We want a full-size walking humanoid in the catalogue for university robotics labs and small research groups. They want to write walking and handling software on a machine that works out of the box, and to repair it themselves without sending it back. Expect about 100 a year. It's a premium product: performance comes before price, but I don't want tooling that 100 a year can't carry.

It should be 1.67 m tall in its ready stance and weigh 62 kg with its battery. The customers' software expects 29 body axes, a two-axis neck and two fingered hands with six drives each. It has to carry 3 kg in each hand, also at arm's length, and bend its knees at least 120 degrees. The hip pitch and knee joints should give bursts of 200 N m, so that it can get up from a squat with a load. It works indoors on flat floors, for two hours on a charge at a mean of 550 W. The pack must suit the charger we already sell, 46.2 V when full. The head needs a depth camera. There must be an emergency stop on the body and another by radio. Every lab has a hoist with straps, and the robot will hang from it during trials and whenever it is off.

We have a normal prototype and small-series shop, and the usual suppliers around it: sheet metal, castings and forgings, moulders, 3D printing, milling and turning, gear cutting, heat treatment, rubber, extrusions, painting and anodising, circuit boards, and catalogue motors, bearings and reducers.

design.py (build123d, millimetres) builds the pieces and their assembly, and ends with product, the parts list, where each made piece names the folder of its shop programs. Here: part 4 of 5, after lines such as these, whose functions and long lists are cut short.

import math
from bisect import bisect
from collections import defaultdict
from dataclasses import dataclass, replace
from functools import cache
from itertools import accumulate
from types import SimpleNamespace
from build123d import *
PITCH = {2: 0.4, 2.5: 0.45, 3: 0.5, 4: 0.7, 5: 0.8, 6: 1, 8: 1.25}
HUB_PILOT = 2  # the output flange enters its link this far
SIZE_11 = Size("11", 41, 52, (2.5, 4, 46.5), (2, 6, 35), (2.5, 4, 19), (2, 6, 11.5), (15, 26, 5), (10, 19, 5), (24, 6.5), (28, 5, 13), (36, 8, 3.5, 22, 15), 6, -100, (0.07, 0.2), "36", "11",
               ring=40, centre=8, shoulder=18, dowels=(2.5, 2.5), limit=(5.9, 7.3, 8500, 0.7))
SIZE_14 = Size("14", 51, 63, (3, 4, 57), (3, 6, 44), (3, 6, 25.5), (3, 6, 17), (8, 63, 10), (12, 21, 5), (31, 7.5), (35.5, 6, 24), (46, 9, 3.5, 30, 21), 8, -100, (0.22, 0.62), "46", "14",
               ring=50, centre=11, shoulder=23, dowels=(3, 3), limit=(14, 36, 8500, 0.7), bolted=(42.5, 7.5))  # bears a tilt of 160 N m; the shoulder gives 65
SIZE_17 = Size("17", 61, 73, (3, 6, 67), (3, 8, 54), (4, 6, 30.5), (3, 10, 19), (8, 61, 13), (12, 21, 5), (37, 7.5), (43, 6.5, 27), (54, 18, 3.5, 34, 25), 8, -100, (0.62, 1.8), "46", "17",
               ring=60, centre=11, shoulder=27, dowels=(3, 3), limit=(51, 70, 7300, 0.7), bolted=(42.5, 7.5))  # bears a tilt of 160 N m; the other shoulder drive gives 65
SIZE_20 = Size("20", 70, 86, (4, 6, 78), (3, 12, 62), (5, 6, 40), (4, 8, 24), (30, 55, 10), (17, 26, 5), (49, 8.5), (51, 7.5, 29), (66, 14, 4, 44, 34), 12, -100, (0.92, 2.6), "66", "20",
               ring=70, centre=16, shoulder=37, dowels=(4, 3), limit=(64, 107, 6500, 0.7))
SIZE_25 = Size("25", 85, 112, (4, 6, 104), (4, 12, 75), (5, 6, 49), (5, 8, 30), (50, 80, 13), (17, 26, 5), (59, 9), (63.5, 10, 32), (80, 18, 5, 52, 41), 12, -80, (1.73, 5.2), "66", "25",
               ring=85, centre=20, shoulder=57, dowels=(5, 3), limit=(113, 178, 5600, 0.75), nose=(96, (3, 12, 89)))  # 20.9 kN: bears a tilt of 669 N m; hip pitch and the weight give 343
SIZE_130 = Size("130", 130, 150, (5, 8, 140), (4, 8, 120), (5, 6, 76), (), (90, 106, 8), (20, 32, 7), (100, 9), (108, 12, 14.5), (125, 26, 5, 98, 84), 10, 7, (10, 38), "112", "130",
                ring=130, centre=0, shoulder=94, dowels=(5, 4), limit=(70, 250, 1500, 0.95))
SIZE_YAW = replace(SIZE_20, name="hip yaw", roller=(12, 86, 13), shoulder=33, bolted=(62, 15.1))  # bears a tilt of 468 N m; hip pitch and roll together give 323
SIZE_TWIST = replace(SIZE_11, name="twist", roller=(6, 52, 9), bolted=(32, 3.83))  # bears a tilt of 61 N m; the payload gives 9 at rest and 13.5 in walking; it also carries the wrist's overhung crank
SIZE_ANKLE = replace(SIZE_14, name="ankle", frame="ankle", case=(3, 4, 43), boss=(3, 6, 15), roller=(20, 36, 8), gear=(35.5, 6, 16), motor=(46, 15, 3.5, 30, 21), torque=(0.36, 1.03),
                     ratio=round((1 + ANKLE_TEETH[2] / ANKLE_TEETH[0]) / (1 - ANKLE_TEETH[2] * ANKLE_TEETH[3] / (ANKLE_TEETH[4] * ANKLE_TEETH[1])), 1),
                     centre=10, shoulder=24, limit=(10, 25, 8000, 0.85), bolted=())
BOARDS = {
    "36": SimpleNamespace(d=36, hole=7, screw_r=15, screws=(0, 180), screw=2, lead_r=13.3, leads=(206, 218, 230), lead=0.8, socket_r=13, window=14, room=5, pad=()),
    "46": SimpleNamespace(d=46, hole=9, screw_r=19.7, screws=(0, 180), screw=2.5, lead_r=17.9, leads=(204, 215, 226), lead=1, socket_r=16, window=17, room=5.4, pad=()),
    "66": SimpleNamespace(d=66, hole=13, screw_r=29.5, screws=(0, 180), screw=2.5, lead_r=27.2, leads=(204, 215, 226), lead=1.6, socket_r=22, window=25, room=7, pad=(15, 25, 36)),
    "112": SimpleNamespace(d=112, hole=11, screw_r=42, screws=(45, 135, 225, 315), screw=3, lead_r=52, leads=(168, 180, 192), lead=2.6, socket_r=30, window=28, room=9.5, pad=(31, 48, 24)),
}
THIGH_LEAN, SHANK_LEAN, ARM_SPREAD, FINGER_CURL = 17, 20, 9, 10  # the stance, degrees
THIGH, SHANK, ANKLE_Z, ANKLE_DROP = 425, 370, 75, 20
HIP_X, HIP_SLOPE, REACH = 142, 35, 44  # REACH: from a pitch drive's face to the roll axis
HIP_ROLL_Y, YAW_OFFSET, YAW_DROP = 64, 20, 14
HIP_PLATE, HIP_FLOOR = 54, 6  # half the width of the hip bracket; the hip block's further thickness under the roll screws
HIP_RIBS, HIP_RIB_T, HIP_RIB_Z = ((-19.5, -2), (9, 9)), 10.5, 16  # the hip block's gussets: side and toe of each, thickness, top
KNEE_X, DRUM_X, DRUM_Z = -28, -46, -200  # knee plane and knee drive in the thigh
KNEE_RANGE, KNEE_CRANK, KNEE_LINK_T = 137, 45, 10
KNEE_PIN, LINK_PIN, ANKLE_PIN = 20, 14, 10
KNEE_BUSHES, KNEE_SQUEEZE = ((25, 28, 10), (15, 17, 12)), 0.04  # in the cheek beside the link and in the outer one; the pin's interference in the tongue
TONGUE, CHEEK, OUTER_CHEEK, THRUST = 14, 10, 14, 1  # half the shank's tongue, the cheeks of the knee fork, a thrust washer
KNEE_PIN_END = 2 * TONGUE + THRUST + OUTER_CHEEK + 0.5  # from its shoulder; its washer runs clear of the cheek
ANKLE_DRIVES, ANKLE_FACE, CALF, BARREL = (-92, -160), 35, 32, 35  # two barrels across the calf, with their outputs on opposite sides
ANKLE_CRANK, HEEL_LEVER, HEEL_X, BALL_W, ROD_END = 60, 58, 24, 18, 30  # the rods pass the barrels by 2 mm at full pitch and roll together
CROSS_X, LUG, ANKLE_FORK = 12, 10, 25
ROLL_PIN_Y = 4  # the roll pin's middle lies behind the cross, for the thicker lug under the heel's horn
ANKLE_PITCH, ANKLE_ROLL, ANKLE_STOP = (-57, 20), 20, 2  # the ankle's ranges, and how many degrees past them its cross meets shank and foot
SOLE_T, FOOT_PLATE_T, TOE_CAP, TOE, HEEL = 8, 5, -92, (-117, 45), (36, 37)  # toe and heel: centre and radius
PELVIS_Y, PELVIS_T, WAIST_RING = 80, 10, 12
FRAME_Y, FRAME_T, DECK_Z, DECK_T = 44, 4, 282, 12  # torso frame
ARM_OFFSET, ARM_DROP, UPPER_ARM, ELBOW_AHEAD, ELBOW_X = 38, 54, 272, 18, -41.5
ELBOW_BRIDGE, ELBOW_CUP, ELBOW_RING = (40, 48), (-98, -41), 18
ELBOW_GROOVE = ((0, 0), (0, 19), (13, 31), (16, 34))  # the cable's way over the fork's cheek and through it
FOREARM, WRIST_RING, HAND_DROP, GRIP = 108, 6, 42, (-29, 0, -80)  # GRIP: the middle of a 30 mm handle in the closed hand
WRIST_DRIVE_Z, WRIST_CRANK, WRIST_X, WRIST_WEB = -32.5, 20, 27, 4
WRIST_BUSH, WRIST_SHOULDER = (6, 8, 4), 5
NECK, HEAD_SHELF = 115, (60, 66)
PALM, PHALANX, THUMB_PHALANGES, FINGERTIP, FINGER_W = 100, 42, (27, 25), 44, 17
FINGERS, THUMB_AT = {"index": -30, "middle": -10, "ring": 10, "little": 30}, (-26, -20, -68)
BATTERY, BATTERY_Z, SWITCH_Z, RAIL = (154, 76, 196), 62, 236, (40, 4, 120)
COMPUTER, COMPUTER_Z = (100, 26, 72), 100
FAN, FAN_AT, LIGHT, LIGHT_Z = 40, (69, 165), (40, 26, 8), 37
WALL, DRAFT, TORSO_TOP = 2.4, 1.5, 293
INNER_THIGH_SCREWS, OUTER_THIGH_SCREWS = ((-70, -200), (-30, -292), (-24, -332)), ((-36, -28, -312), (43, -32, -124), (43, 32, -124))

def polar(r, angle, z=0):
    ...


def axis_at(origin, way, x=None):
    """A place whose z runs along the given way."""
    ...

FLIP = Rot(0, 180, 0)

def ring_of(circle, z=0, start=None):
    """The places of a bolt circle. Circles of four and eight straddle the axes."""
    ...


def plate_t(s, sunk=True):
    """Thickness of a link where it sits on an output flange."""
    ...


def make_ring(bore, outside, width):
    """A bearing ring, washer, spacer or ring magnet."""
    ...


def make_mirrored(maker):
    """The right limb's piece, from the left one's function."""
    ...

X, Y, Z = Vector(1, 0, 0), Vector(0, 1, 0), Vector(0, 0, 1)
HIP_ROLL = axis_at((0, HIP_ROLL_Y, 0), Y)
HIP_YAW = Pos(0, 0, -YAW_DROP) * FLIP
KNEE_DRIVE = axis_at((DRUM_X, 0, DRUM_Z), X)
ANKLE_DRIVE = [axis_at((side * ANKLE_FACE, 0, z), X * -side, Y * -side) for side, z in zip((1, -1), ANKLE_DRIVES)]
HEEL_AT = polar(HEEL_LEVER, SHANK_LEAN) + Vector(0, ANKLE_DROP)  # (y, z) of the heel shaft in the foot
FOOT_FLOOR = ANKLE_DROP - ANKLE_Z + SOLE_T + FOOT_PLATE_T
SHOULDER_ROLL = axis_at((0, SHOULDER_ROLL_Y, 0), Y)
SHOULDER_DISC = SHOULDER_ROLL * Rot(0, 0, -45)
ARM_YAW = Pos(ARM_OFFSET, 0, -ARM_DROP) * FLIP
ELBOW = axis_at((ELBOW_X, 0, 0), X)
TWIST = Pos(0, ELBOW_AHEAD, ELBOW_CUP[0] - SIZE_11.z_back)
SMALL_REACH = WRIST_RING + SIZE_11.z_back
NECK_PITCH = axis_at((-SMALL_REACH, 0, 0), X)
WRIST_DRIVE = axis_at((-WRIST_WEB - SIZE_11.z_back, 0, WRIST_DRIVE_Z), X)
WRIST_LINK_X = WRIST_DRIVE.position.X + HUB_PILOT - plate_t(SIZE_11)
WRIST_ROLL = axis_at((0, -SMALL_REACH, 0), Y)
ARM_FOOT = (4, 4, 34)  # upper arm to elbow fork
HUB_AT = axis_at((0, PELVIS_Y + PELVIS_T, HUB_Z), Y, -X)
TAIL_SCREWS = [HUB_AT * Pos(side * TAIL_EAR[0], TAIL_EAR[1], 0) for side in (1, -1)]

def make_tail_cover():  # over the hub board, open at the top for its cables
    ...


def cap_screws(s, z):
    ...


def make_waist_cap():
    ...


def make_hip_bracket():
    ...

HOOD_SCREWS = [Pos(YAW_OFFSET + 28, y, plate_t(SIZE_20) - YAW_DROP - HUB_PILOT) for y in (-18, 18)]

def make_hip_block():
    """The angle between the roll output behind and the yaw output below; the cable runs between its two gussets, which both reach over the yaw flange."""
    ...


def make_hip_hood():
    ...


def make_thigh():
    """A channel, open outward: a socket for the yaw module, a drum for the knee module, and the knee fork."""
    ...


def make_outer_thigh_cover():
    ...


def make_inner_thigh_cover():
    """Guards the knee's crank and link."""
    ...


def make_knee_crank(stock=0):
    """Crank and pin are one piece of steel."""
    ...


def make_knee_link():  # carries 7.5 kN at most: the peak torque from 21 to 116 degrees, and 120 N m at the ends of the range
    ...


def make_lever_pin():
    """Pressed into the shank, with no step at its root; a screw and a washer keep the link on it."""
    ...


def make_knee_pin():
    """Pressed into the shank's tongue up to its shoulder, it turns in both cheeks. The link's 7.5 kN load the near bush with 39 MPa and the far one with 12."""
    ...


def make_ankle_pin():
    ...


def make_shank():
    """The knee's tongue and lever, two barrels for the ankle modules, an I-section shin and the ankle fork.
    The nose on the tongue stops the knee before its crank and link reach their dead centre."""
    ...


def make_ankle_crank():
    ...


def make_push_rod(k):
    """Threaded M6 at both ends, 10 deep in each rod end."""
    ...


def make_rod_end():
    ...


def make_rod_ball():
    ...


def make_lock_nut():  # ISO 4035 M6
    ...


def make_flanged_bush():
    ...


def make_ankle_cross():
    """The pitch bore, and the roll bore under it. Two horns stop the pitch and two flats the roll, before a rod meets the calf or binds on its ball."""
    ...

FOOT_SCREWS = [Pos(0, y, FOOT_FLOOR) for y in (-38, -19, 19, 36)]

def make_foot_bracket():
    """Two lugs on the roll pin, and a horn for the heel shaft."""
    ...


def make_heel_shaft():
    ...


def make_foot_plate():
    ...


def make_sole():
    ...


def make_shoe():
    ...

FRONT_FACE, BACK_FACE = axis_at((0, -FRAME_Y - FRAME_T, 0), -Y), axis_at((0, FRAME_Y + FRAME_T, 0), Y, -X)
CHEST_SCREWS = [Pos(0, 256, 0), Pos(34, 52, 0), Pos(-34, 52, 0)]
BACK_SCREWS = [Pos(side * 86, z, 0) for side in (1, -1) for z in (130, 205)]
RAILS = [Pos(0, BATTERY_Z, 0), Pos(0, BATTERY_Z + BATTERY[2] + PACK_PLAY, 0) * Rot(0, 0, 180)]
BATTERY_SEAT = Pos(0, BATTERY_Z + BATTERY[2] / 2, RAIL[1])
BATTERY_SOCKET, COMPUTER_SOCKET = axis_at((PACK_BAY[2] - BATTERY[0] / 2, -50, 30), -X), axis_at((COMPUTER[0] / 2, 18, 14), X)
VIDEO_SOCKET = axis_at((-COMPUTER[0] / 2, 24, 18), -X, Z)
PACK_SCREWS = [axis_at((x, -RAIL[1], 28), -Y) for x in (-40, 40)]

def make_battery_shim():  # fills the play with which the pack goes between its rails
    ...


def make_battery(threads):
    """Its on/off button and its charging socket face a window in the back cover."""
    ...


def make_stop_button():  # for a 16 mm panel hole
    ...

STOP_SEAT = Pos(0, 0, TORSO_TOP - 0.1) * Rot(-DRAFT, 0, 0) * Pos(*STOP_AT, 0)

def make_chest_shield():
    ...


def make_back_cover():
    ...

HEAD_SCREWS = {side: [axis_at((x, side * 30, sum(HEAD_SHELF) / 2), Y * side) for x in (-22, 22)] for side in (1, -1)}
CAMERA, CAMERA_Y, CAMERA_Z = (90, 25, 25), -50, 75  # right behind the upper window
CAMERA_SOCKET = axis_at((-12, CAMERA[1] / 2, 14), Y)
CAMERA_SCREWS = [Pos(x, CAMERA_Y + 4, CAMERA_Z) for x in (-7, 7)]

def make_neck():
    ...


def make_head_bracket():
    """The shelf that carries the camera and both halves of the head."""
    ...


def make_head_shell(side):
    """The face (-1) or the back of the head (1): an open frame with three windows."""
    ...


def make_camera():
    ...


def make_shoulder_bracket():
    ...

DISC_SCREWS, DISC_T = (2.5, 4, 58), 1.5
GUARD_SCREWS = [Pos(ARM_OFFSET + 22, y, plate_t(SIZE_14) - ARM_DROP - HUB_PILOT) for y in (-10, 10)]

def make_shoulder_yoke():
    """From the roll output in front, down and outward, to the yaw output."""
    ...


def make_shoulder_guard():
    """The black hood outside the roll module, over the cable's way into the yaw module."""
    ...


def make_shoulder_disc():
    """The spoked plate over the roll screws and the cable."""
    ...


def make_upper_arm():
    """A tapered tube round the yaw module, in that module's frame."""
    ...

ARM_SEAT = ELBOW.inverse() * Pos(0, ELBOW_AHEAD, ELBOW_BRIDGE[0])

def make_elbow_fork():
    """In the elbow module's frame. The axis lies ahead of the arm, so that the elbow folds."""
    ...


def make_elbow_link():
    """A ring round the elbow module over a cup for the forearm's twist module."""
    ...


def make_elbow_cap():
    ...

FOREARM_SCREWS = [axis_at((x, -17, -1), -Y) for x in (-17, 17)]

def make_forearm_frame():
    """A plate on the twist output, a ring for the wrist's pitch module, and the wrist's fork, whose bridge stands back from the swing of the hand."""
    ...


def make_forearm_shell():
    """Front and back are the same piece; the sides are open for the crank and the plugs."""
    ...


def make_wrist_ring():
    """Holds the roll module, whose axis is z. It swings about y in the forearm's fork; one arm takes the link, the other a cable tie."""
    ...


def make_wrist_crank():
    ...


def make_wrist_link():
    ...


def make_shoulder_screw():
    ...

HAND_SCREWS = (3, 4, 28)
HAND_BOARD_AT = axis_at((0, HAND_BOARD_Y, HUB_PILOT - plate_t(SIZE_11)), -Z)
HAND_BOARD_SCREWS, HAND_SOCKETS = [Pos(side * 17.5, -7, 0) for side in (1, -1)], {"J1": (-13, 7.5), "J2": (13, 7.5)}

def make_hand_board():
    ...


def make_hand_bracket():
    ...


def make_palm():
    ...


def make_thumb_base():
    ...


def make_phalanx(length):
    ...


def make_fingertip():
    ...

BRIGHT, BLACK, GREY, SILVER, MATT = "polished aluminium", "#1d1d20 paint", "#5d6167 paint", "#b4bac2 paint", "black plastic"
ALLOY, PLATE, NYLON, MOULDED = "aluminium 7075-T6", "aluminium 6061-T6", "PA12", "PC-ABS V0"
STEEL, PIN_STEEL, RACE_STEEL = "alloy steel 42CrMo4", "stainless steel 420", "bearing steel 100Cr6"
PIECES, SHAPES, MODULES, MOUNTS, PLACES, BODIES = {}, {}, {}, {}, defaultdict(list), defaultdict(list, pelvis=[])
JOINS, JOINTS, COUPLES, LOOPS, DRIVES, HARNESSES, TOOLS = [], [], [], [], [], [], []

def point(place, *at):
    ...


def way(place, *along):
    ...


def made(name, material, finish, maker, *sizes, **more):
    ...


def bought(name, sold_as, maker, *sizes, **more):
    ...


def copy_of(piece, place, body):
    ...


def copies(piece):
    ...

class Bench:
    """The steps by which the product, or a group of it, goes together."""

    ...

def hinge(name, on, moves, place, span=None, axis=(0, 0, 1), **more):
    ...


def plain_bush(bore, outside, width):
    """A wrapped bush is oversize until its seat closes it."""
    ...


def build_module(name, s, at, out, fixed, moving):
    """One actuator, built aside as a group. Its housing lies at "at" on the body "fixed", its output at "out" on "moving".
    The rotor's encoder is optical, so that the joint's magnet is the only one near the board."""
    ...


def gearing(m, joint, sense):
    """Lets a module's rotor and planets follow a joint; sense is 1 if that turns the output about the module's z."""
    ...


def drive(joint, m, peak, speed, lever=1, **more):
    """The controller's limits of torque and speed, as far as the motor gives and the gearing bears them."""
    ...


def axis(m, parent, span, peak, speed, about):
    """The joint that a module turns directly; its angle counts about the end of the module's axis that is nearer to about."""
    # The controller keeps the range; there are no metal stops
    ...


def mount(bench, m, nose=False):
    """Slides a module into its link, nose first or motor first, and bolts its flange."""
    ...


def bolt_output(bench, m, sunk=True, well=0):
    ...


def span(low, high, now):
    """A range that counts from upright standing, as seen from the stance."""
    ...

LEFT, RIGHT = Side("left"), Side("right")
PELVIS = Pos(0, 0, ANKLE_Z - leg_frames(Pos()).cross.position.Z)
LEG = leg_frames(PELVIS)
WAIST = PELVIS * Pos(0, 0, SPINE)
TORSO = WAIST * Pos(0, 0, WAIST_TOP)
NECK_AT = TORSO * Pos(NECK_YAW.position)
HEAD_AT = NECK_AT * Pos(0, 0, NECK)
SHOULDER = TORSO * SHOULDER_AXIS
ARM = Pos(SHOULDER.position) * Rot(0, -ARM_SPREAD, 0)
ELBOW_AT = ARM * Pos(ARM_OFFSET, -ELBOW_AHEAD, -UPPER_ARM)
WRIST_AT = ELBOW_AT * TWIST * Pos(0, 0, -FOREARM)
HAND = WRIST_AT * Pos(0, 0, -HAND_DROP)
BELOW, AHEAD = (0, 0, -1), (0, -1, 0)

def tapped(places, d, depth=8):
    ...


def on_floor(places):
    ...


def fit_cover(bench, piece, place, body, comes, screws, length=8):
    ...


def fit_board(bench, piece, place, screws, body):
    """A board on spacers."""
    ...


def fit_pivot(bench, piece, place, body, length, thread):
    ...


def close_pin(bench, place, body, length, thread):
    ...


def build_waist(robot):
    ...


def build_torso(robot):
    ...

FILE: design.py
def fit_battery(robot):
    back = TORSO * BACK_FACE
    holes = [BATTERY_SEAT.inverse() * rail * p * FLIP * Pos(0, 0, RAIL[1]) for rail in RAILS for p in PACK_SCREWS]
    pack = bought("Battery", "lithium-ion battery 11S6P, 46.2 V full, 1170 Wh, with protection, thermistor, on/off switch and charging socket", make_battery, holes, material="lithium-ion cells in a plastic case", finish="#23324a plastic", grams=5600, threads=tapped(holes, 4))
    robot.fit(pack, back * BATTERY_SEAT, "torso", travel=90)
    robot.fit(made("Battery shim", PLATE, "aluminium", make_battery_shim), back * RAILS[1] * axis_at((0, 0, 0), Y), "torso", AHEAD, 80)
    for rail in RAILS:
        robot.screws([back * rail * p for p in PACK_SCREWS], "torso", 4, 10, "ISO7380")


def build_head(robot):
    yaw = MODULES["neck yaw"]
    pitch = build_module("neck pitch", SIZE_11, HEAD_AT * NECK_PITCH, HEAD_AT * NECK_PITCH, "neck", "head")
    neck = robot.link(made("Neck", ALLOY, BLACK, make_neck), NECK_AT, "neck", NECK_AT * axis_at((0, 10, 63), Y, Z))
    robot.tie_mount("throat", NECK_AT * axis_at((0, -10, 63), -Y, -Z), "neck", neck)
    bolt_output(robot, yaw, sunk=False)
    mount(robot, pitch)
    shelf = Bench("head shelf")
    bracket = shelf.fit(made("Head bracket", ALLOY, BLACK, make_head_bracket), pitch.out, "head")
    shelf.tie_mount("head", HEAD_AT * axis_at((-23, 0, HEAD_SHELF[0]), -Z, X), "head", bracket)
    holes = [Pos(p.position.X, 4, 0) for p in CAMERA_SCREWS]
    camera = bought("Depth camera", "stereo depth camera 90 x 25 x 25, 3 W, GMSL2 with its supply over the coax", make_camera, material="aluminium", finish="black plastic", grams=75, threads=tapped(holes, 3))
    shelf.fit(camera, HEAD_AT * Pos(0, CAMERA_Y, CAMERA_Z), "head")
    shelf.screws([HEAD_AT * p * FLIP * Pos(0, 0, CAMERA_Z - HEAD_SHELF[0]) for p in CAMERA_SCREWS], "head", 3, 20, "ISO7380")
    robot.take(shelf, HEAD_AT, (-5, 0, 0), (0, 0, 60))
    bolt_output(robot, pitch)
    axis(yaw, "torso", (-60, 60), 6, 360, Z)
    axis(pitch, "neck", (-25, 30), 6, 360, X)


# ---------------------------------------------------------------- leg
def build_foot(side, bench):
    """The foot and the ankle cross, pinned into the shank."""
    foot, cross, group = side.body("foot"), side.body("ankle cross"), Bench(side.body("foot"))
    at, under = side(LEG.foot), side(LEG.foot) * Pos(0, 0, FOOT_FLOOR - FOOT_PLATE_T)
    bracket = group.fit(made("Foot bracket", ALLOY, BRIGHT, make_foot_bracket), at, foot)
    group.fit(made("Heel shaft", PIN_STEEL, "steel", make_heel_shaft), at * axis_at((0, HEEL_AT.X, HEEL_AT.Y), X), foot, press=bracket)
    plate = group.fit(made("Foot plate", ALLOY, BLACK, make_foot_plate), under, foot, BELOW)
    group.screws([at * p * FLIP * Pos(0, 0, FOOT_PLATE_T) for p in FOOT_SCREWS], foot, 5, 12, "ISO7380")
    group.fit(made("Sole", "rubber", "black rubber", make_sole), under * Pos(0, 0, -SOLE_T), foot, BELOW, glue=plate)
    joint = Bench(cross)
    block = joint.fit(made("Ankle cross", PIN_STEEL, "steel", make_ankle_cross), side(LEG.cross), cross)
    bush = bought("Flanged bush", "flanged composite bush 10 x 12 x 9, flange 18", make_flanged_bush, material="steel-backed bronze and PTFE", finish="bronze")
    for along, z in ((X, 0), (-X, 0), (Y, -ANKLE_DROP), (-Y, -ANKLE_DROP)):
        joint.fit(bush, side(LEG.cross) * axis_at(along * CROSS_X + Z * z, along), cross, travel=20, press=block)
    group.take(joint, at, (0, 0, 70))
    pin = made("Ankle pin", PIN_STEEL, "steel", make_ankle_pin)
    fit_pivot(group, pin, at * axis_at((0, ROLL_PIN_Y + ANKLE_FORK, 0), -Y), foot, 2 * ANKLE_FORK, 5)
    bench.take(group, at, (0, 0, -50))
    fit_pivot(bench, pin, side(LEG.shank * axis_at((-ANKLE_FORK, 0, -SHANK), X)), side.body("shank"), 2 * ANKLE_FORK, 5)
    group.fit(made("Shoe", NYLON, "#2e2d30 plastic", make_shoe), under, foot, travel=100, glue=f"Sole-{len(PLACES['Sole'])}")
    hinge(side.body("ankle pitch"), side.body("shank"), cross, side(LEG.cross), span(*ANKLE_PITCH, -SHANK_LEAN), X)
    hinge(side.body("ankle roll"), cross, foot, at, (-ANKLE_ROLL, ANKLE_ROLL), Y)


def build_ankle_rod(side, bench, k):
    """The upper (0) or lower (1) ankle drive's rod."""
    m, out, level = MODULES[side.body(("upper ankle", "lower ankle")[k])], 1 - 2 * k, ("long", "short")[k]
    rod, foot = side.body(f"{level} rod"), side.body("foot")
    top, heel = Vector(out * HEEL_X, ANKLE_CRANK, ANKLE_DRIVES[k]), Vector(out * HEEL_X, HEEL_LEVER, -SHANK)
    ends = [(axis_at(top, top - heel, X.cross(top - heel)), axis_at(top, X * -out), m.moving), (axis_at(heel, heel - top, X.cross(top - heel)), axis_at(heel, X * out), foot)]
    ends = [(side(LEG.shank * eye), side(LEG.shank * ball), body) for eye, ball, body in ends]
    group, sold_as = Bench(rod), "female rod end M6, high-angle ball, bore 6, 6.8 kN"
    thread = [{"male": False, "d": 6, "pitch": 1, "from": [0, 0, -ROD_END], "to": [0, 0, 12 - ROD_END]}]
    group.fit(made(f"{level.title()} push rod", "stainless steel 304", "steel", make_push_rod, k), ends[0][0] * Pos(0, 0, 10 - ROD_END) * FLIP, rod)
    for eye, ball, body in ends:
        group.fit(bought("Lock nut", "ISO4035 M6", make_lock_nut), eye * Pos(0, 0, -ROD_END - 3.2) * Rot(0, 0, 30), rod, travel=20)
        unit = [copy_of(bought("Rod end", sold_as, make_rod_end, material="steel", finish="zinc steel", threads=thread), eye, rod),
                copy_of(bought("Rod end ball", sold_as, make_rod_ball, material="bearing steel", finish="chrome"), ball, body)]
        group.bring(unit, eye, (0, 0, 1), 20)
    bench.take(group, side(LEG.shank), (0, 40, 20))
    for _, ball, body in ends:
        bench.screws([ball * Pos(0, 0, BALL_W / 2)], body, 6, 25, "ISO7380")
    JOINTS.append({"name": rod, "type": "ball", "on": m.moving, "moves": rod, "at": point(ends[0][0]), "axis": way(ends[0][0], 0, 0, 1)})
    LOOPS.append({"between": [rod, foot], "type": "ball", "at": point(ends[1][0]), "axis": way(ends[1][1], 0, 0, 1)})


def crank_joint(m):
    hinge(m.moving, m.fixed, m.moving, m.at)
    gearing(m, m.moving, 1)


def fit_link(bench, piece, bush, eyes, body, lever, crank):
    """The bushed link of a parallelogram, from a lever to a drive's crank."""
    group = Bench(body)
    bar = group.fit(piece, eyes[0] * Pos(0, 0, 0.5), body)
    for place in eyes:
        group.fit(plain_bush(*bush), place * Pos(0, 0, 0.5), body, travel=20, press=bar)
    bench.take(group, eyes[0], (0, 0, 40))
    hinge(body, lever, body, eyes[0])
    LOOPS.append({"between": [body, crank], "at": point(eyes[1]), "axis": way(eyes[1], 0, 0, 1)})


def build_leg(robot, side):
    bracket, block, thigh, shank, link = map(side.body, ("hip bracket", "hip block", "thigh", "shank", "knee link"))
    outward, inward, bend = (side.sign, 0, 0), (-side.sign, 0, 0), THIGH_LEAN + SHANK_LEAN
    pitch = MODULES[side.body("hip pitch")]
    roll = side.module("hip roll", SIZE_25, LEG.bracket * HIP_ROLL, LEG.block * HIP_ROLL, bracket, block)
    yaw = side.module("hip yaw", SIZE_YAW, LEG.thigh * HIP_YAW, LEG.block * Pos(YAW_OFFSET, 0, 0) * HIP_YAW, thigh, block)
    knee = side.module("knee", SIZE_130, LEG.thigh * KNEE_DRIVE, LEG.thigh * KNEE_DRIVE * Rot(0, 0, bend - KNEE_RANGE / 2 - 90), thigh, side.body("knee crank"))
    robot.link(made("Hip bracket", ALLOY, GREY, make_hip_bracket), side(LEG.bracket), bracket, side(LEG.bracket * axis_at((HIP_PLATE, 82, -40.7), X)))
    bolt_output(robot, pitch)
    mount(robot, roll, nose=True)
    robot.link(side.handed("hip block", ALLOY, BRIGHT, make_hip_block), side(LEG.block), block, side(LEG.block * Pos(0, 29, HOOD_SCREWS[0].position.Z) * Rot(0, 0, -90)), AHEAD, 130)
    bolt_output(robot, roll)

    upper = Bench(thigh)
    channel = upper.fit(side.handed("thigh", ALLOY, BRIGHT, make_thigh), side(LEG.thigh), thigh)
    upper.tie_mount(thigh, side(LEG.thigh * axis_at((1, -14, -392), X, Z)), thigh, channel)
    mount(upper, yaw)
    mount(upper, knee, nose=True)
    eye = knee.out * Pos(0, KNEE_CRANK, HUB_PILOT - plate_t(SIZE_130))
    eyes = [Pos(eye.position) * side(Rot(-THIGH_LEAN, 0, 0) * axis_at((0, 0, -drop), -X, -Y)) for drop in (THIGH + DRUM_Z, 0)]
    upper.fit(made("Knee crank", STEEL, "blackened steel", make_knee_crank), knee.out, knee.moving, BELOW)
    bolt_output(upper, knee)

    lower = Bench(shank)
    bone = lower.fit(side.handed("shank", ALLOY, BRIGHT, make_shank), side(LEG.shank), shank)
    lower.tie_mount(shank, side(LEG.shank * axis_at((CALF, -14, -55.5), X, Z)), shank, bone)
    lower.fit(made("Lever pin", STEEL, "blackened steel", make_lever_pin), eyes[0], shank, press=bone)
    for along, bush, name in zip((-X, X), KNEE_BUSHES, ("Large thrust washer", "Thrust washer")):
        face, (bore, outside) = side(LEG.shank * axis_at(along * TONGUE, along)), (bush[0], bush[0] + 15)
        upper.fit(plain_bush(*bush), face * Pos(0, 0, THRUST + 0.1), thigh, travel=20, press=channel)
        lower.fit(bought(name, f"PTFE thrust washer {bore} x {outside} x {THRUST}", make_ring, bore + 0.2, outside, THRUST, material="PTFE", finish="white plastic"), face, shank, travel=20)
    ankles = [side.module(f"{level} ankle", SIZE_ANKLE, LEG.shank * at, LEG.shank * at * Rot(0, 0, turn), shank, side.body(f"{level} crank"))
              for level, at, turn in zip(("upper", "lower"), ANKLE_DRIVE, (90, -90))]
    for m in ankles:
        mount(lower, m, nose=True)
        lower.fit(made("Ankle crank", ALLOY, BRIGHT, make_ankle_crank), m.out, m.moving, BELOW)
        bolt_output(lower, m)

    axis(pitch, "pelvis", span(-120, 120, LEG.pitch), 230, 860, X)
    axis(roll, bracket, span(-40, 90, LEG.roll), 160, 460, Y * -side.sign)
    axis(yaw, block, span(-45, 45, LEG.yaw), 105, 460, Z * side.sign)
    hinge(knee.name, thigh, shank, side(LEG.shank), span(0, KNEE_RANGE, bend), X)
    for m in (knee, *ankles):
        crank_joint(m)
    build_foot(side, lower)
    for k in (1, 0):
        build_ankle_rod(side, lower, k)
    drive(knee.name, knee, 230, 860)
    drive(side.body("ankle pitch"), ankles[0], 48, 1150, 2 * HEEL_LEVER / ANKLE_CRANK, **{"with": side.body("ankle roll")})
    drive(side.body("ankle roll"), ankles[1], 12, 1150, 2 * HEEL_X / ANKLE_CRANK, **{"with": side.body("ankle pitch")})

    upper.take(lower, side(LEG.shank), (0, 0, -90))
    pivot = side(LEG.shank * axis_at((-TONGUE, 0, 0), X))
    upper.fit(made("Knee pin", STEEL, "blackened steel", make_knee_pin), pivot, shank, BELOW, press=bone)
    close_pin(upper, pivot, shank, KNEE_PIN_END, 6)
    fit_link(upper, made("Knee link", ALLOY, BRIGHT, make_knee_link), (LINK_PIN, LINK_PIN + 2, KNEE_LINK_T), eyes, link, shank, knee.moving)
    for place, body in zip(eyes, (shank, knee.moving)):
        close_pin(upper, place, body, KNEE_LINK_T + 1, 6)
    fit_cover(upper, side.handed("inner thigh cover", NYLON, MATT, make_inner_thigh_cover), side(LEG.thigh), thigh, inward, [side(LEG.thigh * axis_at((-43, y, z), -X)) for y, z in INNER_THIGH_SCREWS])
    robot.take(upper, side(LEG.thigh), (0, 0, -90))
    bolt_output(robot, yaw, well=HIP_RIB_Z - HOOD_SCREWS[0].position.Z)  # the screws come down past the gussets
    wire_leg(robot, side)
    fit_cover(robot, side.handed("hip hood", NYLON, SILVER, make_hip_hood), side(LEG.block), block, AHEAD, [side(LEG.block * p) for p in HOOD_SCREWS])
    fit_cover(robot, side.handed("outer thigh cover", NYLON, MATT, make_outer_thigh_cover), side(LEG.thigh), thigh, outward, [side(LEG.thigh * axis_at(p, X)) for p in OUTER_THIGH_SCREWS])


# ---------------------------------------------------------------- arm
def build_hand(side, bench):
    """A bought hand: six small lead screw drives in the palm bend twelve linked joints."""
    hand, names = side.body("hand"), []
    sold_as = "five-finger robot hand with six linear servo actuators, each a motor and lead screw, 24 V, RS-485, 540 g"

    def part(name, place, body, finish, grams, maker, *sizes, **more):
        names.append(copy_of(bought(name, sold_as, maker, *sizes, material="aluminium and plastic", finish=finish, grams=grams, **more), place, body))
        return names[-1]

    def digit(name, place, parent, holder, links, reach, ratio):
        for k, (length, bent) in enumerate(links):
            body, place = side.body(name + ("", " middle" if length else " tip", " tip")[k]), place * Rot(0, bent, 0)
            piece = (f"Phalanx {length}", "#2b2b2e plastic", length / 3, make_phalanx, length) if length else ("Fingertip", "#a9acb2 plastic", 9, make_fingertip)
            own = part(piece[0], side.turned(place), body, *piece[1:])
            hinge(body, parent, body, side.turned(place), None if k else reach, Y)
            if k:
                COUPLES.append({"follows": body, "drive": side.body(name), "ratio": ratio, "between": [own, holder], "unit": True})
            else:
                DRIVES.append({"joint": body, "by": [holder, own], "rated": 0.5, "peak": 1, "speed": 200, "brake": False})
            parent, holder, place = body, own, place * Pos(0, 0, -length)

    palm = part(f"{side.name.title()} palm", side(HAND), hand, "#c5c9cd plastic", 415, *((make_palm,) if side.sign > 0 else (make_mirrored, make_palm)), threads=tapped([p * FLIP for p in ring_of(HAND_SCREWS)], 3))
    for name, y in FINGERS.items():
        digit(f"{name} finger", HAND * Pos(0, y, -PALM), hand, palm, ((PHALANX, FINGER_CURL), (0, FINGER_CURL)), span(0, 85, FINGER_CURL), 1)
    root, swing = HAND * Pos(THUMB_AT), side.body("thumb swing")
    base = part("Thumb base", side.turned(root), swing, "#a9acb2 plastic", 10, make_thumb_base)
    hinge(swing, hand, swing, side(root), (0, 75), Z * side.sign)
    DRIVES.append({"joint": swing, "by": [palm, base], "rated": 0.5, "peak": 1, "speed": 200, "brake": False})
    digit("thumb", root, swing, base, ((THUMB_PHALANGES[0], 20), (THUMB_PHALANGES[1], -5), (0, -10)), (0, 45), 0.2)
    bench.bring(names, side(HAND), BELOW, 60)
    bench.screws([side(HAND) * p for p in ring_of(HAND_SCREWS, 5)], hand, 3, 10, "ISO7380")
    TOOLS.append({"on": palm, "at": point(side(HAND * Pos(GRIP))), "payload_kg": 3})


def build_wrist(side, bench):
    """Pitch and roll cross in one point: the roll module swings in the forearm's fork, worked by a crank and a link."""
    forearm, wrist, hand = map(side.body, ("forearm", "wrist ring", "hand"))
    root, cheek = ELBOW_AT * TWIST, WRIST_X + WRIST_SHOULDER - 0.25
    nod = side.module("wrist pitch", SIZE_TWIST, root * WRIST_DRIVE, root * WRIST_DRIVE * Rot(0, 0, -90), forearm, side.body("wrist crank"))
    wave = side.module("wrist roll", SIZE_11, WRIST_AT * WRIST_ROLL * Rot(0, 0, 90), WRIST_AT * WRIST_ROLL, wrist, hand)
    hinge(nod.name, forearm, wrist, side(WRIST_AT), (-55, 55), X)
    crank_joint(nod)
    drive(nod.name, nod, 6, 360)
    axis(wave, wrist, (-55, 55), 6, 360, Y * -side.sign)

    fork = Bench(forearm)
    frame = fork.fit(made("Forearm frame", ALLOY, BLACK, make_forearm_frame), side(root), forearm)
    for along in (X, -X):
        fork.fit(plain_bush(*WRIST_BUSH), side(WRIST_AT) * axis_at(along * (WRIST_X + 0.5), along), forearm, travel=20, press=frame)
    fork.tie_mount(forearm, side(root * axis_at((17, 9, HUB_PILOT - plate_t(SIZE_11, False)), -Z, polar(1, 20))), forearm, frame)
    fork.tie_mount(side.body("wrist fork"), side(WRIST_AT * axis_at((cheek, -1, 27), X, -Z)), forearm, frame)
    bench.take(fork, side(root), (0, 0, -40))
    bolt_output(bench, MODULES[side.body("forearm twist")], sunk=False)
    mount(bench, nod)
    bench.fit(made("Wrist crank", ALLOY, BLACK, make_wrist_crank), nod.out, nod.moving, BELOW)
    bolt_output(bench, nod)

    end, cross = Bench(hand), Bench(wrist)
    end.tie_mount(hand, wave.out * axis_at((0, HAND_DROP - 5, 11), -Y, Z), hand, end.fit(made("Hand bracket", ALLOY, "#bcd4c4 paint", make_hand_bracket), wave.out, hand))
    build_hand(side, end)
    board = fit_board(end, made("Hand board", "FR4", "green", make_hand_board), wave.out * HAND_BOARD_AT, HAND_BOARD_SCREWS, hand)
    ring = cross.fit(made("Wrist ring", ALLOY, BLACK, make_wrist_ring), wave.at * Pos(0, 0, SMALL_REACH), wrist)
    cross.tie_mount(wrist, side(WRIST_AT * axis_at((WRIST_X, WRIST_CRANK + 6, 0), X, Y)), wrist, ring)
    mount(cross, wave)
    cross.take(end, wave.at, (0, 0, -70))
    bolt_output(cross, wave)
    wire_hand(cross, side, end, board)
    bench.take(cross, side(root), (0, 0, -60))

    thread = [{"male": True, "d": 5, "pitch": PITCH[5], "from": [0, 0, 0], "to": [0, 0, -6]}]
    screw = bought("Shoulder screw", "low-head precision shoulder screw 6 x 5, M5", make_shoulder_screw, material="alloy steel 12.9", finish="blackened steel", threads=thread)
    for along in (X, -X):
        bench.fit(screw, side(WRIST_AT) * axis_at(along * WRIST_X, along), wrist, travel=15)
    eyes = [side(root * axis_at((WRIST_LINK_X, WRIST_CRANK, z), -X, -Y)) for z in (-FOREARM, WRIST_DRIVE_Z)]
    fit_link(bench, made("Wrist link", ALLOY, BLACK, make_wrist_link), WRIST_BUSH, eyes, side.body("wrist link"), wrist, nod.moving)
    for place, body in zip(eyes, (wrist, nod.moving)):
        bench.fit(screw, place, body, travel=15)

def build_arm(robot, side):
    bracket, shoulder, upper, elbow, forearm = map(side.body, ("shoulder bracket", "shoulder yoke", "upper arm", "elbow link", "forearm"))
    straight = lambda name, s, at, fixed, moving: side.module(name, s, at, at, fixed, moving)
    pitch = MODULES[side.body("shoulder pitch")]
    roll = side.module("shoulder roll", SIZE_17, SHOULDER * SHOULDER_ROLL, ARM * SHOULDER_DISC, bracket, shoulder)
    yaw = straight("shoulder yaw", SIZE_14, ARM * ARM_YAW, upper, shoulder)
    bend = straight("elbow", SIZE_14, ELBOW_AT * ELBOW, elbow, upper)
    twist = straight("forearm twist", SIZE_TWIST, ELBOW_AT * TWIST, elbow, forearm)
    for m, parent, reach, peak, speed, about in ((pitch, "torso", (-205, 115), 65, 460, X), (roll, bracket, span(-35, 160, ARM_SPREAD), 65, 460, Y * -side.sign),
                                                 (yaw, shoulder, (-148, 148), 30, 460, Z * side.sign), (bend, upper, (-143, 12), 30, 460, X),
                                                 (twist, elbow, (-150, 150), 6, 360, Z * side.sign)):
        axis(m, parent, reach, peak, speed, about)

    lower = Bench(elbow)
    lower.fit(side.handed("elbow link", ALLOY, BRIGHT, make_elbow_link), side(ELBOW_AT), elbow)
    mount(lower, bend)
    mount(lower, twist)
    build_wrist(side, lower)

    arm = Bench(side.body("arm"))
    arm.fit(made("Upper arm", ALLOY, BRIGHT, make_upper_arm), yaw.at, upper)
    mount(arm, yaw)
    arm.link(side.handed("shoulder yoke", ALLOY, BRIGHT, make_shoulder_yoke), side(ARM), shoulder, side(ARM * axis_at((ARM_OFFSET, -26, plate_t(SIZE_14) - ARM_DROP - HUB_PILOT), Z, Y)))
    bolt_output(arm, yaw)
    arm.link(side.handed("elbow fork", ALLOY, BRIGHT, make_elbow_fork), bend.out, upper, side(ELBOW_AT * ELBOW * axis_at((ELBOW_GROOVE[-1][0], ELBOW_BRIDGE[0], 11), -Y, Z)), AHEAD)
    arm.screws([side(ELBOW_AT * ELBOW * ARM_SEAT * p * FLIP) for p in ring_of(ARM_FOOT, 4)], upper, 4, 10)
    arm.take(lower, bend.at, (0, 0, 90))
    bolt_output(arm, bend)

    robot.link(made("Shoulder bracket", ALLOY, BRIGHT, make_shoulder_bracket), side(SHOULDER), bracket, side(SHOULDER * axis_at((21, 14, plate_t(SIZE_17) - REACH - HUB_PILOT), Z, polar(1, 50))))
    bolt_output(robot, pitch)
    mount(robot, roll, nose=True)
    robot.take(arm, roll.at, (0, 0, -110))
    bolt_output(robot, roll)
    wire_arm(robot, side)


def fit_covers(robot):
    """They go on last, over the cables."""
    for side in (LEFT, RIGHT):
        elbow, roll = MODULES[side.body("elbow")], MODULES[side.body("shoulder roll")]
        fit_cover(robot, made("Elbow cap", NYLON, SILVER, make_elbow_cap), elbow.at, elbow.fixed, (0, 0, 1), [elbow.at * p for p in cap_screws(SIZE_14, ELBOW_RING - ELBOW_X)])
        for turn in (0, 180):
            place = side(ELBOW_AT * TWIST) * Rot(0, 0, turn)
            fit_cover(robot, made("Forearm shell", NYLON, MATT, make_forearm_shell), place, side.body("forearm"), AHEAD, [place * p for p in FOREARM_SCREWS])
        fit_cover(robot, made("Shoulder guard", NYLON, MATT, make_shoulder_guard), side.turned(ARM), roll.moving, (1, 0, 0), [side.turned(ARM) * p for p in GUARD_SCREWS])
        face = roll.out * Pos(0, 0, HUB_PILOT - plate_t(SIZE_17) - 1) * FLIP
        robot.fit(made("Shoulder disc", PLATE, BRIGHT, make_shoulder_disc), face, roll.moving)
        robot.screws([face * p for p in ring_of(DISC_SCREWS, DISC_T)], roll.moving, DISC_SCREWS[0], 6, "ISO7380")
    waist = MODULES["waist pitch"].at
    fit_cover(robot, made("Waist cap", NYLON, GREY, make_waist_cap), waist, "waist link", (0, 0, 1), [waist * p for p in cap_screws(SIZE_20, SIZE_20.z_back + 2 * WAIST_RING)])
    fit_cover(robot, made("Tail cover", NYLON, MATT, make_tail_cover), PELVIS * HUB_AT, "pelvis", (0, 0, 1), [PELVIS * p for p in TAIL_SCREWS])
    fit_cover(robot, made("Chest shield", MOULDED, MATT, make_chest_shield), TORSO, "torso", AHEAD, [TORSO * FRONT_FACE * p for p in CHEST_SCREWS], 6)
    back = Bench("back cover")
    back.fit(made("Back cover", MOULDED, MATT, make_back_cover), TORSO, "torso")
    thread = lambda male, z0, z1: [{"male": male, "d": 16, "pitch": 1, "from": [0, 0, z0], "to": [0, 0, z1]}]
    button = TORSO * STOP_SEAT
    back.fit(bought("Stop button", "emergency stop switch 16 mm, latching, 2 NC, 60 V 1 A", make_stop_button, material="plastic", finish="#c0281e plastic", grams=18, threads=thread(True, -10, 0)), button, "torso")
    back.fit(bought("Panel nut", "panel nut M16 x 1", make_ring, 16, 21, 4, material="plastic", finish=MATT, threads=thread(False, 0, 4)), button * Pos(0, 0, -WALL - 4), "torso", BELOW, 25)
    robot.take(back, TORSO, (0, 150, 0))
    robot.screws(on_floor([TORSO * BACK_FACE * p for p in BACK_SCREWS]), "torso", 3, 6)
    for name, half in (("Face shell", -1), ("Rear head shell", 1)):
        fit_cover(robot, made(name, NYLON, "gloss black paint", make_head_shell, half), HEAD_AT, "head", (0, half, 0), [HEAD_AT * p for p in HEAD_SCREWS[half]])


# ---------------------------------------------------------------- wiring
# Rails: battery 46.2 V -> power board. Always on, 2 A: computer (which feeds the camera over its coax), fans, light, radio stop.
# The drives lie behind the contactor and the soft-start transistors. No fuse is larger than the wires and contacts behind it bear without end:
#   battery lead, and the legs' own trunk to the hub board   30 A time-lag   6 mm2, 30 A           XT90, 45 A
#   each leg, on the hub board                               20 A time-lag   5 x AWG20, 23 A       5 Micro-Fit contacts, 25 A
#   the three waist drives                                   20 A blade      5 x AWG20, 23 A       5 Micro-Fit contacts, 25 A
#   each arm; each pair of ankles, on the knee's board        5 A slow       3 x AWG26, 6 A        3 JST PHD contacts, 9 A
#   each forearm and hand, on the elbow's board; the neck     2 A slow       AWG26, 2.5 A          JST EH, 3 A, and PH, 2 A
# Each hand board makes 24 V, 2 A and RS-485 for its hand, with a TVS array at the socket. The controller keeps the mean current of each rail under its fuse.
# A knee at peak torque and full speed takes 75 A and is through its range in 0.16 s: 900 A2s, where its leg's fuse melts at about 5000.
# Both knees together put 3600 A2s through the main fuse, which melts at about 9000.
# Each motor is soldered to the driver board in its module, which also carries both encoders and a thermistor; there are no brakes.
# Peak phase currents: hip pitch and knee 91 A, hip roll 41, waist and hip yaw 27, shoulder 19, ankle 13, elbow 9, wrist and neck 1.5.
# The stop has two channels, each through the button and the radio receiver: one drops the contactor, the other the transistors.
# Without power the robot sinks, so it works on a tether from its lifting eyes.
# Loose supply wires and a 100 ohm twisted pair run from module to module: through the hollow shafts, and in loops round the knee and the wrist.
# They are tied with the joint in the middle of its range, so that they twist as far one way as the other.
# Waist, neck and each limb are a line of their own, with 100 ohms at both ends; the hub board gathers each leg's six drives into one frame.
PLUG_HEIGHT = {"36": 8.2, "46": 9.8, "66": 18, "112": 18}
# Contacts for plus, ground and the two wires of the pair: on Micro-Fit, on JST PHD (3 A each), and on JST EH (3 A) and PH (2 A)
FIT_PINS, PHD_PINS, ROW_PINS = ([1, 2, 3, 4, 5], [7, 8, 9, 10, 11], [6], [12]), ([1, 3, 5], [2, 4, 6], [7], [8]), ([1], [2], [3], [4])
FUSED_PINS = ([9], [10], [7], [8])  # the 2 A outlet in the second socket of a 46 mm board
# Power wires, the amps of each without end, their contacts, and the pair's section and diameter
HEAVY, MEDIUM, FINE = ("AWG20 PTFE", 4, FIT_PINS, (0.08, 1.3)), ("AWG26 silicone", 1.7, PHD_PINS, (0.08, 1.3)), ("AWG26 silicone", 2, ROW_PINS, (0.05, 1))
TRUNK = ("6 mm2 silicone", 30, (2, 1))  # wire, amps, and the XT90's contacts for plus and ground
BURIED = ("hip pitch", "hip yaw", "shoulder yaw", "forearm twist")  # these modules are plugged before they go in
# Free lengths between ends and holds
CUT = {
    "waist yaw": [110], "waist pitch": [235, 180], "waist roll": [100, 215], "hub": [125], "trunk": [285, 310, 140],
    "hip pitch": [133], "hip roll": [285, 170], "hip yaw": [207, 190], "knee": [85], "upper ankle": [150, 105, 159], "lower ankle": [178],
    "shoulder pitch": [148], "shoulder roll": [48, 149, 70], "shoulder yaw": [34, 185, 140, 50], "elbow": [140, 148, 31],
    "forearm twist": [96], "wrist pitch": [33, 104, 41], "wrist roll": [41, 60, 40], "hand board": [135], "hand": [45, 30],
    "neck yaw": [145], "neck pitch": [155, 75], "camera": [95, 235, 222, 170],
    "computer": [100], "fan": [55], "light": [95, 95], "stop button": [100, 290], "battery": [185],
}


def early(m):
    return {"after": last_put(m.bench)} if m.name.endswith(BURIED) else {}


def plug(m, ref):
    return {"board": m.board, "ref": ref, "fitted_in_place": True, "keyed": "by length", **early(m)}


def board_plug(board, ref):
    return {"board": f"{board} board-1", "ref": ref, "keyed": "by length"}


def socket(unit, by, place, **more):
    return {"on": unit, "by": by, "at": point(place), "out": way(place, 0, 0, 1), "row": way(place, 1, 0, 0), **more}


def tie(name, lift=2, sense=1):
    mount, top = MOUNTS[name]
    return {"tie": mount, "at": point(top, 0, 0, lift), "along": way(top, sense, 0, 0)}


def lead(place, *spots, side=LEFT):
    return [point(place, side.sign * x, y, z) for x, y, z in spots]


def through(m, ref):
    """From a socket in a half turn into the cable tube, and down it to the output."""
    s, y = m.s, BOARDS[m.s.board].socket_r * (0.5 if ref == "J1" else -0.5)
    top = s.z_top + PLUG_HEIGHT[s.board]
    if m.horn:
        top = s.z_cover + m.horn
        hold = {"tie": m.cover, "at": point(m.at, 0, 0, top), "along": way(m.at, 0, 0, 1 if ref == "J1" else -1), **early(m)}
        return [plug(m, ref), *lead(m.at, (0, y, top + abs(y))), hold, *lead(m.at, (0, 0, s.z_top), (0, 0, 4))]
    return [plug(m, ref), *lead(m.at, (0, y, top + abs(y)), (0, 0, top), (0, 0, s.z_top), (0, 0, 4))]


def into(m, ref="J1"):
    return through(m, ref)[::-1]


def round_cheek(m, hole):
    """From the hole in a yoke's cheek down its groove to the axis."""
    face = HUB_PILOT - plate_t(m.s)
    return lead(m.out, (0, hole, 4), (0, hole - 2, face + 3), (0, hole - 10, face), (0, 9, face), (0, 2, face + 3))


def last_put(bench):
    return bench.steps[-1]["put"][-1]


def harness(bench, name, route, content, side=None, cover=None):
    """route: an end, the holds and points on the way, and the other end."""
    lengths, holds, via = iter(CUT[name]), {}, ["a"]
    for k, stop in enumerate(route[:-1]):
        if isinstance(stop, dict):
            holds.update({f"tie {k}": stop} if k else {})
            via += [f"tie {k}"] * bool(k) + [next(lengths)]
        else:
            via.append(stop)
    run = {"via": via + ["b"], "cover": cover} if cover else via + ["b"]
    HARNESSES.append({"name": side.body(name) if side else name, "after": last_put(bench), "ends": {"a": route[0], "b": route[-1]}, "holds": holds, "runs": [run], **content})


def twisted_pair(size, bus, starts, ends):
    net = lambda pole: ">".join(f"{name}_{pole}" for name in bus.split(">"))
    cores = [[net(pole), str(a), str(b), colour, 0.05] for pole, colour, a, b in zip("PN", ("white", "blue"), starts, ends)]
    return {"kind": f"2x{size[0]} twisted pair 100 ohm robot cable", "d": size[1], "from": "a", "to": "b", "cores": cores}


def link(size, bus="BUS", plus="+48V", first=None):
    """Power and the network pair; first: the contacts of the first plug, if that is a JST PHD and the second is not."""
    wire, amps, pins, pair = size
    starts = first or pins
    wires = [[net, f"a.{a}", f"b.{b}", f"{wire} {colour}", amps] for net, colour, here, there in zip((plus, "GND"), ("brown", "black"), starts, pins) for a, b in zip(here, there)]
    return {"wires": wires, "cables": [twisted_pair(MEDIUM[3] if first else pair, bus, starts[2] + starts[3], pins[2] + pins[3])]}


def two_wires(plus, wire="AWG24", amps=0.05, pins=(1, 2)):
    return {"wires": [[net, f"a.{pin}", f"b.{pin}", f"{wire} {colour}", amps] for net, colour, pin in zip((plus, "GND"), ("red", "black"), pins)]}


def wire_waist(robot):
    yaw, pitch, roll = (MODULES[f"waist {name}"] for name in ("yaw", "pitch", "roll"))
    harness(robot, "waist pitch", [*through(yaw, "J2"), *lead(WAIST, (-3, 0, 53), (-12, 0, 49.5), (-34, 0, 49), (-57, 0, 44), (-67, 0, 42)), tie("waist yoke", 3), *lead(WAIST, (-73, 0, 10), (-66, 0, 1)), *into(pitch)], link(HEAVY))
    harness(robot, "waist roll", [plug(pitch, "J2"), *lead(PELVIS, (53, 0, 60), (51, 0, 42), (30, -12, 27)), tie("waist link", 3), *lead(PELVIS, (-12, -9, 18), (-6, 5, 3), (0, 20, 0)), *into(roll)], link(HEAVY))
    harness(robot, "hub", [plug(roll, "J2"), *lead(PELVIS, (0, 146, -34), (12, 129, -58), (20, 127, -90), (25, 120, -103)), board_plug("Hub", "J4")],
            {"cables": [twisted_pair(HEAVY[3], "BUS", FIT_PINS[2] + FIT_PINS[3], (1, 2))]}, cover="sleeve")
    for side, ref in ((LEFT, "J2"), (RIGHT, "J3")):
        way_in = lead(PELVIS, (21, 126, -68), (12, 110, -55), (8, 74, -53), (24, 57, -37), side=side)
        harness(robot, "hip pitch", [board_plug("Hub", ref), *way_in, plug(MODULES[side.body("hip pitch")], "J1")], link(HEAVY, f"{side.name.upper()}>BUS", f"+48V_{side.name.upper()}>+48V"), side)


def wire_leg(robot, side):
    pitch, roll, yaw, knee, upper, lower = (MODULES[side.body(name)] for name in ("hip pitch", "hip roll", "hip yaw", "knee", "upper ankle", "lower ankle"))
    on, held = lambda frame, *spots: lead(side(frame), *spots, side=side), lambda name, lift=2: tie(side.body(name), lift)
    harness(robot, "hip roll", [*through(pitch, "J2"), *on(LEG.bracket, (3, 2, -40), (13, 7.5, -36.5), (50, 29, -36.5), (61, 53, -39)), held("hip bracket", 3),
                                *on(LEG.bracket, (54, 134, -33), (32, 184, -25), (12, 199, -22)), plug(roll, "J1")], link(HEAVY), side)
    harness(robot, "hip yaw", [*through(roll, "J2"), *on(LEG.block, (0, 48, 0)), held("hip block", 3), *on(LEG.block, (3, 13, 3), (14, 3, 1), (20, 0, -10)), *into(yaw)], link(HEAVY), side)
    harness(robot, "knee", [plug(yaw, "J2"), *on(LEG.thigh, (8, -20, -122), (34, -5, -126), (44, 0, -140)), plug(knee, "J1")], link(HEAVY), side)
    harness(robot, "upper ankle", [plug(knee, "J3"), *on(LEG.thigh, (36, -2, -272), (16, -12, -310), (7, -14, -350)), held("thigh"), *on(LEG.thigh, (13, -16, -428)), held("shank"),
                                   *on(LEG.shank, (46, -8, -76), (45, -2, -88), (37, 0, -92)), *into(upper)], link(MEDIUM, plus="+48V_AUX>+48V"), side)
    harness(robot, "lower ankle", [plug(upper, "J2"), *on(LEG.shank, (-51, 0, -117), (-49, 0, -151), (-38, 0, -160)), *into(lower)], link(MEDIUM), side)


def wire_arm(robot, side):
    pitch, roll, yaw, bend, twist, nod, wave = (MODULES[side.body(name)] for name in ("shoulder pitch", "shoulder roll", "shoulder yaw", "elbow", "forearm twist", "wrist pitch", "wrist roll"))
    on, held, branch = lambda frame, *spots: lead(side(frame), *spots, side=side), lambda name: tie(side.body(name)), side.name.upper()
    harness(robot, "shoulder pitch", [board_plug("Power", "J3" if side is LEFT else "J4"), *on(TORSO, (48, -76, 216), (60, -46, 216), (48, -12, 214), (46, 14, 222), (58, 17, 237)), plug(pitch, "J1")],
            link(MEDIUM, f"{branch}>BUS", f"+48V_{branch}>+48V"), side)
    harness(robot, "shoulder roll", [*through(pitch, "J2"), *on(SHOULDER, (1, 0, -40), (9, 3, -34)), held("shoulder bracket"), *on(SHOULDER, (25, 32, -30), (18, 48, -28), (7, 54, -22)), plug(roll, "J1")], link(MEDIUM), side)
    harness(robot, "shoulder yaw", [*through(roll, "J2"), *on(ARM, (1, -52, -1), (7, -55, -7), (29, -55, -29), (36, -51, -36)), held("shoulder yoke"), *on(ARM, (38, -7, -42), (38, 0, -50)), *into(yaw)], link(MEDIUM), side)
    harness(robot, "elbow", [plug(yaw, "J2"), *lead(yaw.at, (0, -15, 110), (0, 0, 160)), *on(ELBOW_AT * ELBOW, (18, 43, 41), (17, 37, 35), (16, 35, 24)), held("upper arm"),
                             *on(ELBOW_AT * ELBOW, (15, 33, 2), (13, 31, -4), (6, 25, -6), (0, 17, -6), (0, 9, -6), (0, 2, -3)), *into(bend)], link(MEDIUM), side)
    harness(robot, "forearm twist", [plug(bend, "J2"), *on(ELBOW_AT, (43, 0, -24), (42, 3, -38), (30, 20, -51), (8, 30, -53)), plug(twist, "J1")], link(FINE, plus="+48V_AUX>+48V", first=FUSED_PINS), side)
    harness(robot, "wrist pitch", [*through(twist, "J2"), *on(ELBOW_AT * TWIST, (2, 0, -5), (8, 3, -9)), held("forearm"), *on(ELBOW_AT * TWIST, (32, 13, -11), (39, 7, -15)), plug(nod, "J1")], link(FINE), side)
    harness(robot, "wrist roll", [plug(nod, "J2"), *on(WRIST_AT, (39, 0, 55)), held("wrist fork"), *on(WRIST_AT, (38, 5, 5)), tie(side.body("wrist ring"), 3),
                                  *on(WRIST_AT, (24, 42, 0)), plug(wave, "J2")], link(FINE), side)


def wire_hand(bench, side, hand, board):
    """The hand is plugged before its bracket goes on the roll module."""
    wave, palm = MODULES[side.body("wrist roll")], socket(f"{side.name.title()} palm-1", "JST PH 4", side(HAND), fitted_in_place=True)
    port = lambda ref: {"board": board, "ref": ref}
    harness(hand, "hand", [port("J2"), *lead(wave.out, (11, 27, -13), (3, 27, -9), (0, 31.5, -2)), tie(side.body("hand")), *lead(wave.out, (0, 31, 27), (0, 35, 33)), palm], link(FINE, "HAND", "+24V"), side)
    harness(bench, "hand board", [*through(wave, "J1"), *lead(wave.out, (0, 2, -2), (0, 9, -6), (-9, 22, -11)), port("J1")], link(FINE), side)


def wire_torso(robot):
    yaw, pitch, on, power = MODULES["neck yaw"], MODULES["neck pitch"], lambda *spots: lead(TORSO, *spots), lambda ref: board_plug("Power", ref)
    harness(robot, "waist yaw", [power("J2"), *on((-12, -14, 160), (-6, -8, 136), (0, 14, 122)), plug(MODULES["waist yaw"], "J1")], link(HEAVY, "WAIST>BUS", "+48V_WAIST>+48V"))
    harness(robot, "neck yaw", [power("J5"), *on((-48, -75, 231), (-60, -46, 232), (-45, -20, 232), (-10, -13, 234)), plug(yaw, "J2")], link(FINE, "NECK>BUS", "+48V_NECK>+48V"))
    harness(robot, "neck pitch", [*through(yaw, "J1"), *lead(NECK_AT, (0, 0, 14), (0, 13, 44)), tie("neck"), *lead(NECK_AT, (10, 17, 82), (30, 6, 90), (37, 0, 97)), plug(pitch, "J2")], link(FINE))
    camera = socket("Depth camera-1", "U.FL", HEAD_AT * Pos(0, CAMERA_Y, CAMERA_Z) * CAMERA_SOCKET, exit=[0, 0, -1], fitted_in_place=True)
    video = socket("Motion computer-1", "U.FL", TORSO * FRONT_FACE * Pos(0, COMPUTER_Z, 0) * VIDEO_SOCKET, exit=[0, 0, 1])
    shaft, behind = lambda m, off: lead(m.at, (0, off, 4), (0, off, m.s.z_top + 6)), SIZE_11.z_top + 22
    post = {"tie": "Front frame-1", "at": point(TORSO, -38, 0.8 - FRAME_Y, 210), "along": [0, 0, -1]}
    harness(robot, "camera", [camera, *lead(HEAD_AT, (-12, -26, 72), (-12, 4, 72), (-12, 14, 63), (-12, 6, 53)), tie("head", 0.7), *round_cheek(pitch, 54.5), *shaft(pitch, 0),
                              *lead(pitch.at, (-8, 0, behind), (-22, -12, behind - 6)), *lead(NECK_AT, (12, -18, 82)), tie("throat", 0.7), *lead(NECK_AT, (0, -9, 42), (0, -1, 14)), *shaft(yaw, 1),
                              *on((-6, 4, 232), (-30, -30, 226)), post, *on((-40, -36, 190), (-58, -36, 196), (-70, -46, 203), (-72, -70, 194), (-56, -70, 150)), video],
            {"cables": [{"kind": "micro coax 1.13", "d": 1.13, "from": "a", "to": "b", "amps": 0.25}]})
    pairs = [twisted_pair(HEAVY[3], bus, (2 + k, 7 + k), (2 + k, 7 + k)) for k, bus in enumerate(("WAIST", "LEFT", "RIGHT", "NECK"))]
    computer = socket("Motion computer-1", "Micro-Fit 2x5", TORSO * FRONT_FACE * Pos(0, COMPUTER_Z, 0) * COMPUTER_SOCKET)
    harness(robot, "computer", [power("J6"), *on((38, -86, 164), (58, -80, 142), (70, -64, 126)), computer], {**two_wires("+48V_AUX", "AWG22 silicone", 0.6, (1, 6)), "cables": pairs})
    for k, (side, ref) in enumerate(((LEFT, "J7"), (RIGHT, "J8"))):
        fan = socket(f"Fan-{k + 1}", "lead", TORSO * Pos(side.sign * 62, -53, FAN_AT[1] + FAN / 2))
        harness(robot, "fan", [power(ref), *lead(TORSO, (44, -72, 196), (59, -58, 198), side=side), fan], two_wires("+48V_AUX"), side, "twisted")
    light = socket("Status light-1", "lead", TORSO * Pos(-14, -62, LIGHT_Z + LIGHT[2] / 2))
    harness(robot, "light", [power("J9"), *on((-38, -72, 166), (-54, -62, 138)), tie("front frame"), *on((-56, -60, 66), (-40, -62, 60.5), (-20, -62, 56)), light], two_wires("+48V_AUX"), cover="twisted")
    bar = {"tie": "Front frame-1", "at": point(TORSO, 38, 1.6 - FRAME_Y, 210), "along": [0, 0, -1]}
    button = socket("Stop button-1", "spade 2.8", TORSO * STOP_SEAT * axis_at((0, -7, -16), -Y), pitch=4)
    harness(robot, "stop button", [power("J10"), *on((48, -76, 231), (60, -46, 234), (50, -36, 228)), bar, *on((38, -20, 185), (30, 15, 240), (25, 46, 266), (10, 66, 272)), button],
            {"wires": [[net, f"a.{k}", f"b.{k}", f"AWG24 {colour}", 0.05] for k, (net, colour) in enumerate((("STOP", "yellow"), ("GND", "black"), ("+48V_AUX", "red"), ("HOLD", "orange")), 1)]}, cover="twisted")
    loop = [tie("torso saddle", 5), *lead(PELVIS, (-2, 95, 150), (-22, 145, 118), (-46, 135, 70)), tie("pelvis saddle", 5, -1)]
    harness(robot, "trunk", [power("J11") | {"exit": [-1, 0, 0]}, *on((-40, -20, 170), (-58, 0, 100), (-64, 36, 48), (-52, 56, 44), (-22, 58, 50)), *loop,
                             *lead(PELVIS, (-50, 102, -15), (-32, 116, -48), (-8, 120, -66)), {"board": "Hub board-1", "ref": "J1"}], two_wires("+48V", *TRUNK), cover="braid")
    pack = socket("Battery-1", "XT90", TORSO * BACK_FACE * BATTERY_SEAT * BATTERY_SOCKET, exit=[0, -1, 0], after="Battery-1")
    harness(robot, "battery", [power("J1") | {"exit": [1, 0, 0]}, *on((52, -14, 156), (84, 10, 120), (88, 44, 110)), pack], two_wires("BATTERY", *TRUNK))


# ---------------------------------------------------------------- the robot
def build_robot():
    robot = Bench()
    build_waist(robot)
    for side in (LEFT, RIGHT):
        build_leg(robot, side)
    build_torso(robot)
    for side in (LEFT, RIGHT):
        build_arm(robot, side)
    build_head(robot)
    wire_torso(robot)
    fit_battery(robot)
    fit_covers(robot)
    return robot


def limb(side, **angles):
    return {f"{side} {joint.replace('_', ' ')}": angle for joint, angle in angles.items()}


def show():
    step = dict(hip_pitch=-38, hip_roll=-10, hip_yaw=-18, knee=58, ankle_pitch=-20, ankle_roll=5)
    thumb = dict(thumb=35, thumb_swing=45)
    reach = dict(shoulder_pitch=-60, shoulder_roll=35, shoulder_yaw=25, elbow=-45, forearm_twist=-60, wrist_roll=20, **thumb)
    carry = dict(shoulder_pitch=-30, elbow=-85, wrist_pitch=15, **thumb, **{f"{finger}_finger": 48 for finger in FINGERS})
    poses = [{}, {**limb("left", **step, **reach), **limb("right", **reach), **limb("waist", pitch=18, roll=-4, yaw=10), **limb("neck", pitch=20)},
             {**limb("left", **carry), **limb("right", **step, **carry), **limb("waist", roll=4, yaw=-35), **limb("neck", yaw=-25)},
             {**limb("left", **thumb), **limb("right", **thumb)}]
    return [{"move": {**dict.fromkeys(before, 0), **pose}, "seconds": 2} for before, pose in zip(poses, poses[1:])]


if __name__ == "__main__":
    robot = build_robot()
    assembly = Compound(children=[
        *copies("Ankle crank"),  # Ankle crank
        *copies("Ankle cross"),  # Ankle cross
        *copies("Ankle pin"),  # Ankle pin
        *copies("Back cover"),  # Back cover
        *copies("Back frame"),  # Back frame
        *copies("Battery rail"),  # Battery rail
        *copies("Battery shim"),  # Battery shim
        *copies("Bearing cap 11"),  # Bearing cap 11
        *copies("Bearing cap 130"),  # Bearing cap 130
        *copies("Bearing cap 20"),  # Bearing cap 20
        *copies("Bearing cap 25"),  # Bearing cap 25
        *copies("Bearing cap ankle"),  # Bearing cap ankle
        *copies("Bearing housing 25"),  # Bearing housing 25
        *copies("Cable eyelet 10"),  # Cable eyelet 10
        *copies("Cable eyelet 12"),  # Cable eyelet 12
        *copies("Cable eyelet 6"),  # Cable eyelet 6
        *copies("Cable eyelet 8"),  # Cable eyelet 8
        *copies("Cable saddle"),  # Cable saddle
        *copies("Cable tube 11"),  # Cable tube 11
        *copies("Cable tube 130"),  # Cable tube 130
        *copies("Cable tube 14"),  # Cable tube 14
        *copies("Cable tube 17"),  # Cable tube 17
        *copies("Cable tube 20"),  # Cable tube 20
        *copies("Cable tube 25"),  # Cable tube 25
        *copies("Cable tube ankle"),  # Cable tube ankle
        *copies("Cable tube hip yaw"),  # Cable tube hip yaw
        *copies("Carrier plate"),  # Carrier plate
        *copies("Chest shield"),  # Chest shield
        *copies("Clamp plate 25"),  # Clamp plate 25
        *copies("Driver board 112"),  # Driver board 112
        *copies("Driver board 36"),  # Driver board 36
        *copies("Driver board 46"),  # Driver board 46
        *copies("Driver board 66"),  # Driver board 66
        *copies("Driver cover 11"),  # Driver cover 11
        *copies("Driver cover 130"),  # Driver cover 130
        *copies("Driver cover 14"),  # Driver cover 14
        *copies("Driver cover 17"),  # Driver cover 17
        *copies("Driver cover 20"),  # Driver cover 20
        *copies("Driver cover 25"),  # Driver cover 25
        *copies("Driver cover ankle"),  # Driver cover ankle
        *copies("Driver cover forearm twist"),  # Driver cover forearm twist
        *copies("Driver cover shoulder pitch"),  # Driver cover shoulder pitch
        *copies("Driver cover shoulder yaw"),  # Driver cover shoulder yaw
        *copies("Elbow cap"),  # Elbow cap
        *copies("End shield 11"),  # End shield 11
        *copies("End shield 130"),  # End shield 130
        *copies("End shield 14"),  # End shield 14
        *copies("End shield 17"),  # End shield 17
        *copies("End shield 20"),  # End shield 20
        *copies("End shield 25"),  # End shield 25
        *copies("End shield ankle"),  # End shield ankle
        *copies("Face shell"),  # Face shell
        *copies("Foot bracket"),  # Foot bracket
        *copies("Foot plate"),  # Foot plate
        *copies("Forearm frame"),  # Forearm frame
        *copies("Forearm shell"),  # Forearm shell
        *copies("Front frame"),  # Front frame
        *copies("Gear case 11"),  # Gear case 11
        *copies("Gear case 130"),  # Gear case 130
